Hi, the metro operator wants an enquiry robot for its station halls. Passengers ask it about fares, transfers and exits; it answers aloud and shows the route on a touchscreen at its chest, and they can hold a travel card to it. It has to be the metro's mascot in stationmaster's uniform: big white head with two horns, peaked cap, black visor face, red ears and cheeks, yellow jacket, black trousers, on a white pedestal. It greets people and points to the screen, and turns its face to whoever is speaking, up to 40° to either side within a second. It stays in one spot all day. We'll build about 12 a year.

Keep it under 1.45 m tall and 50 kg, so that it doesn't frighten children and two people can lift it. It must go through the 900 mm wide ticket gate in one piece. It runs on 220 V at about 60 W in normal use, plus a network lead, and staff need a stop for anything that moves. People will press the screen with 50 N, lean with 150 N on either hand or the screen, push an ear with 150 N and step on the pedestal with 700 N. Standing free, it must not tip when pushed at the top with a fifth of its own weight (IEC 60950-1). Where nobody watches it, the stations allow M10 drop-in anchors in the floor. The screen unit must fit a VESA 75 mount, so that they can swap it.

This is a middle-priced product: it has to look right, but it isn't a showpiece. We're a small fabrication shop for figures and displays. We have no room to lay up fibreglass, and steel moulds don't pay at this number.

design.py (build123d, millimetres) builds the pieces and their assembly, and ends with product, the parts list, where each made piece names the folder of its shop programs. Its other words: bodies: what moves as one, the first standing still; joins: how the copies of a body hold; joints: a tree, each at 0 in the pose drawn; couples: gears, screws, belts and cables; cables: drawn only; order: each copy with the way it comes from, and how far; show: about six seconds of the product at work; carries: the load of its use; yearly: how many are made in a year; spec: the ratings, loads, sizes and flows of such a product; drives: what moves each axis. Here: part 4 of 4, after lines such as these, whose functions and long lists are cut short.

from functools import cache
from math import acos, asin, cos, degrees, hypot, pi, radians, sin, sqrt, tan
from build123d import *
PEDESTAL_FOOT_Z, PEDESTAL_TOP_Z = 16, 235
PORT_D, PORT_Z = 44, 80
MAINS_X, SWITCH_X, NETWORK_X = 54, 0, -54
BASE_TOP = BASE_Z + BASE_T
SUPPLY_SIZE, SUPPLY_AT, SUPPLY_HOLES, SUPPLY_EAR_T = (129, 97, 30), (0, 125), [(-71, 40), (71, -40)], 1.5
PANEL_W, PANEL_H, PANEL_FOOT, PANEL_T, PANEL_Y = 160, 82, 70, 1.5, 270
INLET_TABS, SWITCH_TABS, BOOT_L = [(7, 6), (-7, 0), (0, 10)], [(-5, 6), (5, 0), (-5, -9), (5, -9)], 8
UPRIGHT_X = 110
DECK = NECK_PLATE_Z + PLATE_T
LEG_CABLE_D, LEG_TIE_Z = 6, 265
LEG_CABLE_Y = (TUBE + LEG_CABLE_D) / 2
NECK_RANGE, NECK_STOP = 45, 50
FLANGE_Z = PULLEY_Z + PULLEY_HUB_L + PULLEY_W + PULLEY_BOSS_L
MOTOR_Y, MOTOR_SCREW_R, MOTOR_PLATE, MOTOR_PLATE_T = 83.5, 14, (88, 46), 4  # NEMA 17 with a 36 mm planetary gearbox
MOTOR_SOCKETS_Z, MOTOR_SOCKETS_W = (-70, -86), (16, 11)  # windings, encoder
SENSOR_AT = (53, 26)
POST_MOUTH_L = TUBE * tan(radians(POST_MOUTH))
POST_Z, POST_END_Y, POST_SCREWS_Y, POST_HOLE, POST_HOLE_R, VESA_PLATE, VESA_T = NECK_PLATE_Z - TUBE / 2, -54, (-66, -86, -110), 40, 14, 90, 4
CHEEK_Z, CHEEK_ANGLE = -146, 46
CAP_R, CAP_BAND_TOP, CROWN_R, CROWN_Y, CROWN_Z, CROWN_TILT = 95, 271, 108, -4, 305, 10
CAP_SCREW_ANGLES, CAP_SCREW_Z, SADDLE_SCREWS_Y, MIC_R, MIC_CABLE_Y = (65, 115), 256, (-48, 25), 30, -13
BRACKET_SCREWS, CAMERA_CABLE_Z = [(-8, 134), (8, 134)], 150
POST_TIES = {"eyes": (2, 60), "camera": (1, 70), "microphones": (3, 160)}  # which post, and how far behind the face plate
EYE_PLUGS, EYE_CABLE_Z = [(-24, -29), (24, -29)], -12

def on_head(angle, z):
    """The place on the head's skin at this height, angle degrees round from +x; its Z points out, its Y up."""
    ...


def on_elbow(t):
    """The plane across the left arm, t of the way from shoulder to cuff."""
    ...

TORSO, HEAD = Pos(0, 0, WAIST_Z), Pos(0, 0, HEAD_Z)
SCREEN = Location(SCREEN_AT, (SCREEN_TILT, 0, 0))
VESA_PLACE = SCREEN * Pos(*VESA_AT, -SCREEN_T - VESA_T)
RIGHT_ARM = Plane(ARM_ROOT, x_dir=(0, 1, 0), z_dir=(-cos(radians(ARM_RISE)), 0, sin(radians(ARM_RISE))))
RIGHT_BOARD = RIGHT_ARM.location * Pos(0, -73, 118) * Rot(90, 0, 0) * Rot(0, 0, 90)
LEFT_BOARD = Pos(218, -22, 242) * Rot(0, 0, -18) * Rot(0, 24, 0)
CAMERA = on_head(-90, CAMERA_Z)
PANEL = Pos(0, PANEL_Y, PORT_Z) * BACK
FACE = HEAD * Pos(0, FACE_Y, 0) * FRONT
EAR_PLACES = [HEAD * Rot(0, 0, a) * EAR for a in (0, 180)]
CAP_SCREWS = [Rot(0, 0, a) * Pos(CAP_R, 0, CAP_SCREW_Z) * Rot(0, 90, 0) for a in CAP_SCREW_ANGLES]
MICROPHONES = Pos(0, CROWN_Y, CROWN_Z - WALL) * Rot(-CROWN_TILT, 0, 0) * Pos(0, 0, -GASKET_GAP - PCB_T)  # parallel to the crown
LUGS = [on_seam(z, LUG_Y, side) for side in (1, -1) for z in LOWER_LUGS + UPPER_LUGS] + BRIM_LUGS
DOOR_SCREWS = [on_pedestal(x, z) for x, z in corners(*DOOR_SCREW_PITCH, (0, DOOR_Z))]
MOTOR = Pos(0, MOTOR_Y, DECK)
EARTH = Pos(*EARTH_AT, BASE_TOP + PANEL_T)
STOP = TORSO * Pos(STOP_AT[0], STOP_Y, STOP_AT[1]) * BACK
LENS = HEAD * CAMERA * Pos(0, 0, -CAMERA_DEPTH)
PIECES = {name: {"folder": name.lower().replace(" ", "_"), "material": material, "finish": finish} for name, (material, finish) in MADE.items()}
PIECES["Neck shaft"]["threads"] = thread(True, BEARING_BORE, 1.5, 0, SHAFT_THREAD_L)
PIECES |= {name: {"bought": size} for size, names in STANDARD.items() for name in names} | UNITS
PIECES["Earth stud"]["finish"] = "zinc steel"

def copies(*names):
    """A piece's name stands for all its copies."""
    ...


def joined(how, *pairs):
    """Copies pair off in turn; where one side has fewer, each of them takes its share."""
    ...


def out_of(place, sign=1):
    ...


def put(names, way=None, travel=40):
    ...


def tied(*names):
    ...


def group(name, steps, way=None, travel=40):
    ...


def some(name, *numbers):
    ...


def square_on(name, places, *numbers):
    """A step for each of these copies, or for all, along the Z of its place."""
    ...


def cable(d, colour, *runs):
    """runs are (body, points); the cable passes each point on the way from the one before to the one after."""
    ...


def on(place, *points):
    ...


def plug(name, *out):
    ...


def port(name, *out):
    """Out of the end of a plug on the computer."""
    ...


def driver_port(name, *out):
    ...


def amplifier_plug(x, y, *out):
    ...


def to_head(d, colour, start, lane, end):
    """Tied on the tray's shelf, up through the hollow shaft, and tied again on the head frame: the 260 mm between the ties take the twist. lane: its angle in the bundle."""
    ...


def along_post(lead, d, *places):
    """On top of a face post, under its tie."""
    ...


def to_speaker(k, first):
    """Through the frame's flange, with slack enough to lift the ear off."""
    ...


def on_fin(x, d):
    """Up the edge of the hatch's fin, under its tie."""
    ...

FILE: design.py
def to_screen(d, start, lane, end):
    """In at the post's mouth, and along it in a lane of its own."""
    return cable(d, "black", ("body", start + [(lane[0], y, POST_Z + lane[1]) for y in (POST_END_Y - POST_MOUTH_L - 12, -150, VESA_PLACE.position.Y + 25)] + end))


def terminal(k, *out):
    """Screw k of the supply's terminal strip: live, neutral, earth, two minus, two plus."""
    return [(SUPPLY_AT[0] + SUPPLY_SIZE[0] / 2 - 5 + x, SUPPLY_AT[1] + 9.5 * (3 - k), BASE_TOP + 18.5) for x in out]


def up_the_leg(x):
    return [(x, LEG_CABLE_Y + 14, LEG_TIE_Z - 100), *((x, LEG_CABLE_Y, LEG_TIE_Z + z) for z in (-30, -8, 13, 35)), (x, LEG_CABLE_Y + 1, LEG_TIE_Z + 48)]


def behind(x, tab, depth, out):
    """From a tab of the socket at x on the inlet panel, straight out of its boot."""
    return [(x - tab[0], PANEL_Y - depth - y, PORT_Z + tab[1]) for y in (0, BOOT_L + 1, out)]


# Supply rails
#   220 V 0.5 A: floor cord > C14 inlet with 2 A fuse > two-pole switch > power supply. Earth: inlet > stud through base plate and inlet panel > supply. Mains stays in the pedestal.
#   12 V 8.5 A: power supply > left leg > control board J1, and from there through a fuse each
#       F1 3 A: computer, 2.1 A (J2)          F2 2 A: display driver with LCD, 0.8 A (J3), through the screen post
#       F3 2 A: amplifier, 0.8 A (J4), fan, 0.13 A (J5, through K1's second contact), eye boards, 0.2 A (J6, dimmed by Q1), and the 5 V regulator
#       F4 2 A: two-pole relay K1 > DRV8825 driver > neck motor, 0.75 A a phase (J8). The stop button (J9) carries the relay's coil, so that it cuts drive and fan
#           With K1 open, a suppressor diode (D2) holds what the motor of a head swung by hand feeds back under 20 V
#       No plug fits another's socket, but for the three fused 12 V outlets (VH): fan XH 2, home XH 3, encoder XH 4, eyes PH 2, motor Micro-Fit 4, stop Mini-Fit 2
#   5 V 1 A: regulator on the control board > microcontroller, driver logic, home sensor (J7) and the motor's encoder (J10)
#   5 V and data from the computer's five USB sockets: camera and microphone array, through the neck; touch and card reader, through the screen post with the HDMI lead; microcontroller
#   The speakers hang on the amplifier. The head's five leads are drawn up through the neck by their small board plugs
# Wires of 2.5 and less are single cores. The others have two cores or more, and are drawn to one terminal or to the middle of their plug
# The floor cord is detachable, and runs in a conduit; the network lead that goes with it is left out
CABLES = [
    cable(18, "black", ("body", on(PANEL, (-MAINS_X, 3, 58), (-MAINS_X, 3, 80)) + [(90, 430, 42), (170, 472, 9), (255, 490, 9), (315, 545, 9), (270, 600, 9), (170, 590, 9), (-60, 560, 9), (-270, 440, 9), (-368, 306, 9), (-438, 174, 9), (-498, 95, 9), (-595, 22, 9), (-680, -16, 9)])),
    cable(2.5, "brown", ("body", behind(MAINS_X, INLET_TABS[0], 24, 16) + [(26, 216, 86)] + behind(SWITCH_X, SWITCH_TABS[0], 20, 20)[::-1])),
    cable(2.5, "blue", ("body", behind(MAINS_X, INLET_TABS[1], 24, 18) + [(28, 202, 78)] + behind(SWITCH_X, SWITCH_TABS[1], 20, 22)[::-1])),
    cable(2.5, "brown", ("body", behind(SWITCH_X, SWITCH_TABS[2], 20, 20) + [(40, 196, 62), (84, 178, 51)] + terminal(0, 22, 0))),
    cable(2.5, "blue", ("body", behind(SWITCH_X, SWITCH_TABS[3], 20, 26) + [(36, 188, 68), (94, 182, 58)] + terminal(1, 30, 0))),
    cable(2.5, "green", ("body", behind(MAINS_X, INLET_TABS[2], 24, 18) + [(76, 208, 84), (108, 208, 62)] + on(EARTH, (36, 0, 6.5), (15, 0, 5.7)))),
    cable(2.5, "green", ("body", on(EARTH, (0, -15, 6.5), (4, -26, 6.5)) + [(108, 182, 39), (130, 156, 44)] + terminal(2, 50, 0))),
    cable(LEG_CABLE_D, "black", ("body", terminal(5, 0, 20) + [(108, 80, 80)] + up_the_leg(UPRIGHT_X) + [(100, 50, 385), (76, 96, 450), (74, 98, 482), (76, 80, 504)] + plug("supply", 22, 10))),
    cable(LEG_CABLE_D, "grey", ("body", behind(NETWORK_X, (0, 0), 30, 20) + [(-90, 140, 100)] + up_the_leg(-UPRIGHT_X) + [(-100, 50, 385), (-72, 98, 450), (-68, 102, 490), (-66, 86, 520)] + port("network", 10, 0))),
    cable(4, "black", ("body", plug("computer", 0, 16) + [(42, 66, 502), (0, 78, 498), (-48, 76, 506)] + port("power", 8, 0))),
    cable(3, "black", ("body", port("control", 0, 6) + [(-48, 74, 554), (-28, 72, 574), (-14, 58, 590)] + plug("usb", 14, 0))),
    cable(3, "black", ("body", port("audio", 0, 8) + [(-84, 68, 556), (-94, 74, 600), (-94, 66, 642)] + amplifier_plug(21, -6, 8, 0))),
    cable(3, "black", ("body", plug("amplifier", 0, 16) + [(6, 66, 518), (-36, 98, 548), (-86, 96, 600), (-96, 74, 656)] + amplifier_plug(21, 6, 10, 0))),
    # The leads of fan and stop button are tied to the hatch, beside the fan's guard, and hang in loops, so that the hatch comes away before they are unplugged
    cable(3, "black", ("body", plug("fan", 0, 14) + [(0, 56, 524), (2, 57, 564), (6, 72, 580), (10, 87, 564), (12, 91, 519), (18, 106, 503)] + on_fin(-2, 3) + [(24, 130, 592), (16, 140, 597), (5, 143, 597)])),
    cable(4, "black", ("body", plug("stop", 0, 24) + [(27, 70, 596), (30, 78, 575), (33, 80, 518), (34, 100, 498)] + on_fin(1.5, 4) + [(33, 118, 584), (42, 106, 600), (51, 102, 618)] + on(STOP, (0, 0, -58), (0, 0, -44)))),
    cable(4, "black", ("body", plug("motor", 0, 20) + [(42, 76, 612), (38, 112, 636), (30, 130, 643), (15, 136, 645), (3, 128, 645)] + on(MOTOR, *[(0, y, MOTOR_SOCKETS_Z[0]) for y in (34, 27)]))),
    cable(3, "black", ("body", plug("encoder", 0, 16) + [(14, 76, 598), (28, 104, 612), (26, 126, 624), (12, 132, 628)] + on(MOTOR, *[(0, y, MOTOR_SOCKETS_Z[1]) for y in (35, 27)]))),
    cable(3, "black", ("body", plug("sensor", 0, 12) + [(60, 54, 620), (57, 40, 648), (*SENSOR_AT, 672), (*SENSOR_AT, 686), (*SENSOR_AT, FLANGE_Z - 44)])),
    to_screen(5, port("video", 0, 6) + [(-52, 84, 578), (-30, 76, 598), (-20, 48, 617), (-16, 10, 620), (-8, -44, 646), (-1, -74, 682)], (0, -6), on(SCREEN, (-22, -13, -27)) + driver_port("video", 6, 0)),
    to_screen(4, port("touch", 0, 6) + [(-48, 74, 598), (-34, 64, 612), (-27, 36, 620), (-20, -2, 628), (-12, -42, 655), (1, -70, 687)], (3, 0), on(SCREEN, (-20, 2, -27)) + driver_port("touch", 6, 0)),
    to_screen(3, port("reader", 0, 8) + [(-62, 88, 600), (-40, 84, 620), (-34, 50, 630), (-32, 10, 632), (-20, -44, 654), (-8, -76, 686)], (-6, 0),
              on(SCREEN, (-32, -4, -23), (-12, -6, -14), (20, -8, -12.5), (70, -9, -13), (104, -9, -21), (124, -9, -23), (134, -9, -20), (137, -9, -13.6))),
    to_screen(4, plug("screen", 0, 16) + [(37, 58, 499), (36, 54, 484), (35, 36, 479), (30, -20, 486), (24, -46, 530), (16, -52, 640), (9, -72, 686)], (8, 5), on(SCREEN, (-27, 7, -33), (-15, 16, -22)) + driver_port("power", 6, 0)),
    cable(2, "grey", ("body", on(SCREEN, (69, 0, -22.4), (69, 2, -17), (69, 12, -14), (69, 26, -10)))),
    to_head(4, "black", port("camera", 0, 6) + [(-50, 76, 614), (-34, 74, 620), (-16, 65, 618), (-1, 56, 618)], 268,
            on(HEAD, (-2, 40, -70), (-12, 30, 40), (-18, 18, 100), (-26, -10, 125)) + along_post("camera", 4, -60, -10, 0, 10) + on(FACE, (-30, 127, -46), (-12, 143, -34), (0, CAMERA_CABLE_Z, -14), (0, CAMERA_CABLE_Z, 4)) + on(LENS, (0, 0, 0))),
    to_head(4, "black", port("microphones", 0, 8) + [(-62, 82, 622), (-42, 80, 634), (-26, 62, 629), (-8, 55, 623)], 175,
            on(HEAD, (-3, 44, -70), (4, 42, 40), (14, 42, 96), (22, 33, 120), (33, 14, 125)) + along_post("microphones", 4, -10, 0, 8) + on(HEAD, (28, -42, 134), (10, -36, 156), (0, MIC_CABLE_Y - 2, 180), (0, MIC_CABLE_Y, 196), (0, MIC_CABLE_Y, 240))
            + on(HEAD * MICROPHONES, (0, MIC_CABLE_Y - CROWN_Y, 0))),
    to_head(3, "black", plug("eyes", 0, 12) + [(70, 58, 612), (52, 62, 622), (32, 60, 621), (15, 55, 620)], 340,
            on(HEAD, (6, 40, -76), (14, 26, -42), (25, -4, -25)) + along_post("eyes", 3, -70, -10, 0, 8) + on(FACE, (20, -18, -30), (0, EYE_CABLE_Z, -10), (-1, EYE_CABLE_Z, 14), (-24, -10, 34), (-90, 0, 38), (-112, 6, 22), (-112, 6, 11.6))),
    cable(3, "black", ("head", on(FACE, (-64, 6, 11.6), (-64, 6, 19), (-46, 10, 29), (0, 14, 31), (46, 10, 29), (64, 6, 19), (64, 6, 11.6)))),
    to_head(3, "black", amplifier_plug(-21, 6, 0, 4) + [(-47, 54, 665), (-36, 58, 662), (-14, 58, 652), (4, 57, 636)], 44, to_speaker(0, *on(HEAD, (14, 44, -76)))),
    to_head(3, "black", amplifier_plug(-21, -6, 0, 4) + [(-47, 54, 653), (-36, 57, 650), (-18, 57, 642), (-2, 55, 631)], 102, to_speaker(1, *on(HEAD, (-11, 47, -78)))),
]

ABOVE, BELOW, AHEAD, BEHIND, LEFT, RIGHT = (0, 0, 1), (0, 0, -1), (0, -1, 0), (0, 1, 0), (1, 0, 0), (-1, 0, 0)
FACING, BACKING, ARM_WAY = out_of(SCREEN), out_of(SCREEN, -1), out_of(RIGHT_ARM.location)
STRIP_LUGS = {"Lower head strip-1": (1,), "Upper head strip-1": (2, 3), "Lower head strip-2": (4,), "Upper head strip-2": (5, 6)}
COMPUTER_PLUGS, DRIVER_PLUGS = [*some("USB plug", 1, 2, 3, 4, 5), "HDMI plug-1", "Power plug-1", "Network plug-1", "Audio plug-1"], ["USB plug-6", "HDMI plug-2", "Power plug-2"]
ORDER = [
    put("Base plate"), put("Foot", BELOW, 60), put("Floor spacer", ABOVE, 50), put("Leg dowel", ABOVE), put("Power supply", ABOVE), put("Supply screw", ABOVE),
    *group("inlet", [put("Inlet panel"), put(["Mains inlet", "Mains switch", "Network socket"], BEHIND), put("Socket screw", BEHIND), put("Socket nut", AHEAD)], ABOVE), put("Panel screw", ABOVE),
    put("Earth stud", BELOW), *[put(name, ABOVE) for name in ("Earth washer-1", "Earth nut-1", "Earth terminal-1", "Earth terminal-2", "Earth washer-2", "Earth nut-2")],
    *group("pedestal", [put("Pedestal"), put("Pedestal core", BELOW, 250), put("Anchor block", BELOW, 90), put("Anchor insert", BELOW),
                        *group("door frame", [put("Door frame"), *square_on("Door insert", DOOR_SCREWS)], AHEAD, 100)], ABOVE, 120), put("Anchor screw", BELOW), put("Leg liner", ABOVE),
    *group("frame", [put("Crossbar"), put("Upright-1", RIGHT), put("Upright-2", LEFT), put("Leg flange", BELOW), put("Hip plate", ABOVE), put("Right arm rod", ARM_WAY), put("Left arm rod", LEFT),
                     put(["Weld nut", "Large tray pin", "Small tray pin"], BEHIND), put("Neck plate", ABOVE), put("Stop post", ABOVE)], ABOVE, 450),
    # The leg bolts are driven down through the legs; the 12 V and network leads are drawn up after them, and connected through the pedestal's door
    put("Leg bolt", ABOVE, 320), tied("Cable tie"), put("Waist former-1", AHEAD, 60), put("Waist former-2", BEHIND, 60), put("Former washer", ABOVE), put("Former screw", ABOVE),
    *group("bearings", [put("Bearing housing"), put(["Bearing outer ring-1", "Bearing inner ring-1"], BELOW, 60), put(["Outer spacer", "Inner spacer"], BELOW, 50),
                        put(["Bearing outer ring-2", "Bearing inner ring-2"], BELOW), put("Bearing cap", BELOW), put("Bearing cap screw", BELOW)], BELOW, 30),
    put("Housing screw", ABOVE), put("Buffer", ABOVE), put("Home sensor", ABOVE, 50), put("Sensor nut-1", BELOW), put("Sensor nut-2", ABOVE),
    *group("motor", [put(["Neck motor", "Neck motor shaft"]), put("Motor plate", ABOVE), put("Motor screw", ABOVE), put("Motor pulley", ABOVE), put("Set screw", BEHIND)], ABOVE, 90),
    *group("spindle", [put("Neck shaft"), put("Neck key", LEFT), put("Neck pulley", BELOW, 110), put("Neck bush-1", BELOW), put("Neck bush-2", ABOVE)], ABOVE, 110),
    # The closed belt is laid over both pulleys from above, with the motor slid inward
    put("Neck belt") | {"in_place": "wound"}, put("Tension washer", BELOW), put("Tension screw", BELOW),
    # Set screw, pulley screws, stop peg, head bolts and the screws of motor and bearing housing get medium threadlocker
    *group("flange", [put("Neck flange"), put("Stop peg", BELOW), put("Home magnet", BELOW), put("Head dowel", ABOVE)], ABOVE), put("Pulley screw", ABOVE),
    # The nut is tightened to 30 N m, and undone, with the stop peg against a post
    put("Nut spacer", BELOW), put("Lock nut", BELOW),
    *group("collar", [put("Collar"), put("Collar insert", BELOW)], ABOVE, 60), put("Collar screw", BELOW),
    put("Right jacket strip", ARM_WAY, 220), put("Left jacket strip", LEFT, 100), put("Jacket front", AHEAD, 220),
    # For service the head lifts off whole, with its shaft and leads: unplug them, cut the tray's tie, slacken the belt and undo the lock nut with a hook spanner, all through the hatch
    *group("cup", [put("Neck cup"), *square_on("Lug insert", LUGS, 7, 8)], ABOVE, 60), put("Bolt sleeve", ABOVE),
    *group("head frame", [put("Head frame"), put("Grommet-1", ABOVE), put("Grommet-2", LEFT), put("Grommet-3", RIGHT), put("Saddle nut", BELOW)], ABOVE, 80),
    put("Head washer", ABOVE), put("Head bolt") | {"path": [[0, 0, 90], [0, -200, 0]]},
    put("Face post", AHEAD), put("Face post washer", BEHIND), put("Face post screw", BEHIND),
    *group("face", [put("Face plate"), put("Face grommet-1", AHEAD), put("Face grommet-2", BEHIND), put("Eye standoff", BEHIND), put("Eye board", AHEAD), put("Eye screw", AHEAD), put("Camera bracket", AHEAD), put("Bracket screw", BEHIND),
                    put("Camera", out_of(CAMERA)), put("Camera screw", out_of(CAMERA))], AHEAD), put("Face plate screw", AHEAD), tied("Frame tie", "Post tie", "Eye tie"),
    *group("mask", [put("Head front"), put("Visor", BEHIND, 280), put("Camera window", out_of(CAMERA)),
                    *[put(f"Cheek-{k + 1}", out_of(on_head(a - 90, CHEEK_Z))) for k, a in enumerate((-CHEEK_ANGLE, CHEEK_ANGLE))],
                    *[step for name, lugs in STRIP_LUGS.items() for step in group(name.lower(), [put(name), *square_on("Lug insert", LUGS, *lugs)], BEHIND, 60)],
                    *[step for k, p in enumerate(EAR_PLACES) for step in group(f"ear seat {k + 1}", [put(f"Ear seat-{k + 1}"), put(some("Ear insert", 2 * k + 1, 2 * k + 2), out_of(p))], out_of(p, -1), 60)]], AHEAD, 280),
    put("Tie", AHEAD),
    *group("screen", [put("Screen back"), put("Screen insert", BACKING), put("Display driver", FACING), put("Driver screw", FACING), put(DRIVER_PLUGS) | {"path": [[-14, 0, 0], [40 * v for v in FACING]]},
                      *group("bezel", [put("Screen bezel"), put("Display", BACKING), put("Display gasket", BACKING), put("Card reader", BACKING), put("Reader screw", BACKING)], FACING),
                      put("Screen screw", BACKING), *group("screen mount", [put("Screen plate"), put("Screen post", BEHIND), put("Edge guard", BEHIND)], BACKING), put("Screen mount screw", BACKING)], AHEAD, 150),
    put("Post bolt") | {"path": [[0, 0, -100], [0, 350, 0]]}, put("Jacket rear", BEHIND, 220),
    *group("legs", [put("Trousers-1"), put(["Trouser strip", "Inseam strip"], BEHIND, 60)], AHEAD, 220), put("Trousers-2", BEHIND, 220), put("Buckle", AHEAD),
    *group("right arm", [put("Right sleeve"), put("Mitten-1", ARM_WAY), put("Right shoulder board", out_of(RIGHT_BOARD))], ARM_WAY, 200),
    *group("left arm", [put("Left sleeve"), put("Mitten-2", out_of(on_elbow(1).location)), put("Left shoulder board", out_of(LEFT_BOARD))], LEFT, 150),
    put("Head rear", BEHIND, 200), *square_on("Lug screw", LUGS),
    *[step for k, p in enumerate(EAR_PLACES) for step in (
        *group(f"ear {k + 1}", [put(f"Ear-{k + 1}"), put(f"Speaker-{k + 1}", out_of(p, -1)), put(some("Speaker screw", *range(4 * k + 1, 4 * k + 5)), out_of(p, -1))], out_of(p), 50),
        put(some("Ear screw", 2 * k + 1, 2 * k + 2), out_of(p)))],
    put("Saddle", ABOVE, 100), put("Saddle screw", ABOVE, 80), *[put(name, out_of(MICROPHONES)) for name in ("Microphone array", "Microphone screw", "Microphone seal")],
    *group("cap", [put("Cap"), put("Cap strap", AHEAD), put("Cap badge", AHEAD)], ABOVE, 90), *square_on("Cap screw", CAP_SCREWS),
    *group("tray", [put("Tray"), put("Tray standoff", AHEAD), put("Cradle nut", BEHIND), put(["Control board", "Amplifier"], BEHIND), put("Board screw", BEHIND), put("Hatch post", BEHIND), put("Hatch post screw", AHEAD),
                    *group("computer", [put("Computer cradle"), put("Computer", RIGHT), put("Computer screw", LEFT)], AHEAD), put("Cradle screw", AHEAD)], BEHIND, 300),
    put("Tray bolt", BEHIND, 180), put(COMPUTER_PLUGS, BEHIND, 180), tied("Tray tie"),
    *group("hatch", [put("Hatch"), put("Fan", AHEAD), put("Fan guard", AHEAD), put("Fan screw", AHEAD), put("Stop button", BEHIND, 60), put("Stop button nut", AHEAD, 50), tied("Hatch tie")], BEHIND, 70), put("Hatch screw", BEHIND),
    # Where there are no anchors, the robot is set on its floor plate at the station, and bolted to it through the pedestal's doorway
    put("Floor plate", BELOW), put("Floor bolt") | {"path": [[0, 0, 120], [0, 400, 0]]},
    put("Pedestal door", BEHIND), *square_on("Door screw", DOOR_SCREWS), put("Mains plug", BEHIND, 70),
]

product = {
    "name": "Metro station guide robot",
    "yearly": 12,
    "pieces": PIECES,
    "bodies": {
        "body": ["Base plate-1"],
        "head": copies("Neck shaft", "Bearing inner ring", "Inner spacer", "Lock nut", "Neck pulley", "Neck flange", "Pulley screw", "Stop peg", "Home magnet", "Head dowel", "Neck cup", "Bolt sleeve", "Head frame", "Grommet",
                       "Head washer", "Head bolt", "Saddle nut", "Ear seat", "Ear insert", "Lower head strip", "Upper head strip", "Microphone seal",
                       "Neck key", "Neck bush", "Nut spacer", "Frame tie", "Post tie", "Eye tie", "Face post washer",
                       "Face post", "Face post screw", "Face plate", "Face grommet", "Face plate screw", "Eye standoff", "Eye board", "Eye screw", "Camera bracket", "Bracket screw", "Camera", "Camera screw", "Head front", "Visor",
                       "Camera window", "Cheek", "Lug insert", "Head rear", "Lug screw", "Ear", "Speaker", "Speaker screw", "Ear screw", "Saddle", "Saddle screw", "Microphone array", "Microphone screw",
                       "Cap", "Cap strap", "Cap badge", "Cap screw"),
        "motor output": copies("Neck motor shaft", "Motor pulley", "Set screw"),
    },
    "joins": [
        # MIG welds; the tray's pins are stud-welded
        *joined("weld", ("Leg flange", "Upright"), ("Crossbar", "Upright"), ("Hip plate", "Crossbar"), ("Neck plate", "Upright"), ("Right arm rod", "Upright-1"), ("Left arm rod", "Upright-2"),
                ("Stop post", "Neck plate"), ("Weld nut", "Upright"), ("Large tray pin", "Upright-1"), ("Small tray pin", "Upright-2"), ("Screen post", "Screen plate")),
        # structural adhesive; gasket and seals are self-adhesive
        *joined("glue", ("Pedestal core", "Pedestal"), ("Anchor block", "Pedestal"), ("Jacket front", "Waist former-1"), ("Jacket rear", "Waist former-2"), ("Jacket front", "Collar"), ("Jacket rear", "Collar"),
                *[(half, backing) for half in ("Jacket front", "Jacket rear") for backing in ("Right jacket strip", "Left jacket strip")], ("Door frame", "Pedestal"), ("Leg liner", "Pedestal"),
                *[(half, backing) for half in copies("Trousers") for backing in ("Leg liner", "Trouser strip", "Inseam strip")],
                ("Trousers-1", "Jacket front"), ("Trousers-2", "Jacket rear"), ("Buckle", "Trousers-1"), ("Tie", "Jacket front"),
                ("Right sleeve", "Right arm rod"), ("Left sleeve", "Left arm rod"), ("Right sleeve", "Jacket front"), ("Left sleeve", "Jacket front"),
                ("Right sleeve", "Jacket rear"), ("Left sleeve", "Jacket rear"), ("Buffer", "Stop post"), ("Mitten-1", "Right sleeve"), ("Mitten-2", "Left sleeve"),
                ("Right shoulder board", "Right sleeve"), ("Left shoulder board", "Left sleeve"), ("Head front", "Neck cup"), ("Visor", "Head front"), ("Camera window", "Head front"), ("Cheek", "Head front"),
                ("Lower head strip", "Head front"), ("Upper head strip", "Head front"), ("Ear seat", "Head front"), ("Microphone seal", "Microphone array"),
                ("Cap strap", "Cap"), ("Cap badge", "Cap"), ("Home magnet", "Neck flange"), ("Display gasket", "Display")),
        # The knurled inserts are melted in, and the standoffs and nuts clinched. The bearings are push fits that cap and lock nut clamp, and the plugs are only plugged in, but for the mains plug, which locks itself
        *joined("press", ("Anchor insert", "Anchor block"), ("Collar insert", "Collar"), ("Screen insert", "Screen back"), ("Door insert", "Door frame"), ("Tray standoff", "Tray"), ("Eye standoff", "Face plate"),
                ("Saddle nut", "Head frame"), ("Ear insert", "Ear seat"), ("Neck key", "Neck shaft"), ("Neck bush", "Neck shaft"), ("Bearing outer ring", "Bearing housing"), ("Bearing inner ring", "Neck shaft"), ("Mains plug", "Mains inlet"),
                *[(f"Lug insert-{n}", piece) for piece, lugs in (STRIP_LUGS | {"Neck cup": (7, 8)}).items() for n in lugs], ("Cradle nut", "Tray"), ("Leg dowel", "Base plate"), ("Head dowel", "Neck flange"),
                *[(name, "Computer") for name in COMPUTER_PLUGS], *[(name, "Display driver") for name in DRIVER_PLUGS]),
        *joined("snap", ("Mains switch", "Inlet panel"), ("Grommet", "Head frame"), ("Face grommet", "Face plate")),
        *joined("clamp", ("Edge guard", "Screen post")),
        *joined("tie", ("Cable tie", "Upright"), ("Tray tie", "Tray"), ("Frame tie", "Head frame"), ("Hatch tie", "Hatch"),
                *[(tie, f"Face post-{POST_TIES[lead][0] + 1}") for tie, lead in (("Post tie-1", "camera"), ("Post tie-2", "microphones"), ("Eye tie", "eyes"))]),
    ],
    # The arms are fixed in their greeting. The controller turns the head by 45 degrees each way, and the peg meets a buffer at 50
    "joints": [
        {"name": "head turn", "type": "hinge", "on": "body", "moves": "head", "at": [0, 0, DECK], "axis": [0, 0, 1], "range": [-NECK_RANGE, NECK_RANGE]},
        {"name": "motor output", "type": "hinge", "on": "body", "moves": "motor output", "at": [0, MOTOR_Y, DECK], "axis": [0, 0, 1]},
    ],
    "couples": [{"follows": "motor output", "drive": "head turn", "between": ["Motor pulley-1", "Neck pulley-1"], "belt": "Neck belt-1"}],
    # At 0.75 A: 0.2 N m x 20 x 2 x 0.75 = 6 N m at most; 70% of it for good; 60 degrees a second is 400 rpm at the stepper
    # The head's 0.23 kg m2 / 40^2 is 21 times the rotor's inertia. The encoder follows a head that is pushed round, and the controller lets go of one that is held
    "drives": [{"joint": "head turn", "by": ["Neck motor-1", "Neck motor shaft-1"], "rated": 4.2, "peak": 6, "speed": 60}],
    "cables": CABLES,  # the eye boards are alike, so the last one's second socket stays empty
    "order": ORDER,
    "show": [{"light": True, "seconds": 0.5}, {"move": {"head turn": NECK_RANGE}, "seconds": 1.3}, {"move": {"head turn": -NECK_RANGE}, "seconds": 2.5}, {"move": {"head turn": 15}, "seconds": 1.7}, {"move": {"head turn": 0}, "seconds": 0.6}],
    "carries": [{"on": ["Display-1"], "newtons": 50, "way": BACKING}],
    # The mass includes the floor plate's 22 kg; it is carried separately, and the robot's own budget is 39 kg
    "spec": {"size": [None, None, 1310], "grams": 61000, "volts": 220, "watts": 60, "mates": [["Screen back-1", "VESA 75"]],
             # A passenger leans on either hand or on the screen, pushes an ear, or steps on the pedestal
             "loads": [{"on": "Mitten-1", "newtons": 150}, {"on": "Mitten-2", "newtons": 150}, {"on": "Screen bezel-1", "newtons": 150, "way": BACKING}, {"on": "Ear-1", "newtons": 150, "way": list(BEHIND)},
                       {"on": "Pedestal-1", "newtons": 700, "at": [0, -190, PEDESTAL_TOP_Z]}]},
}
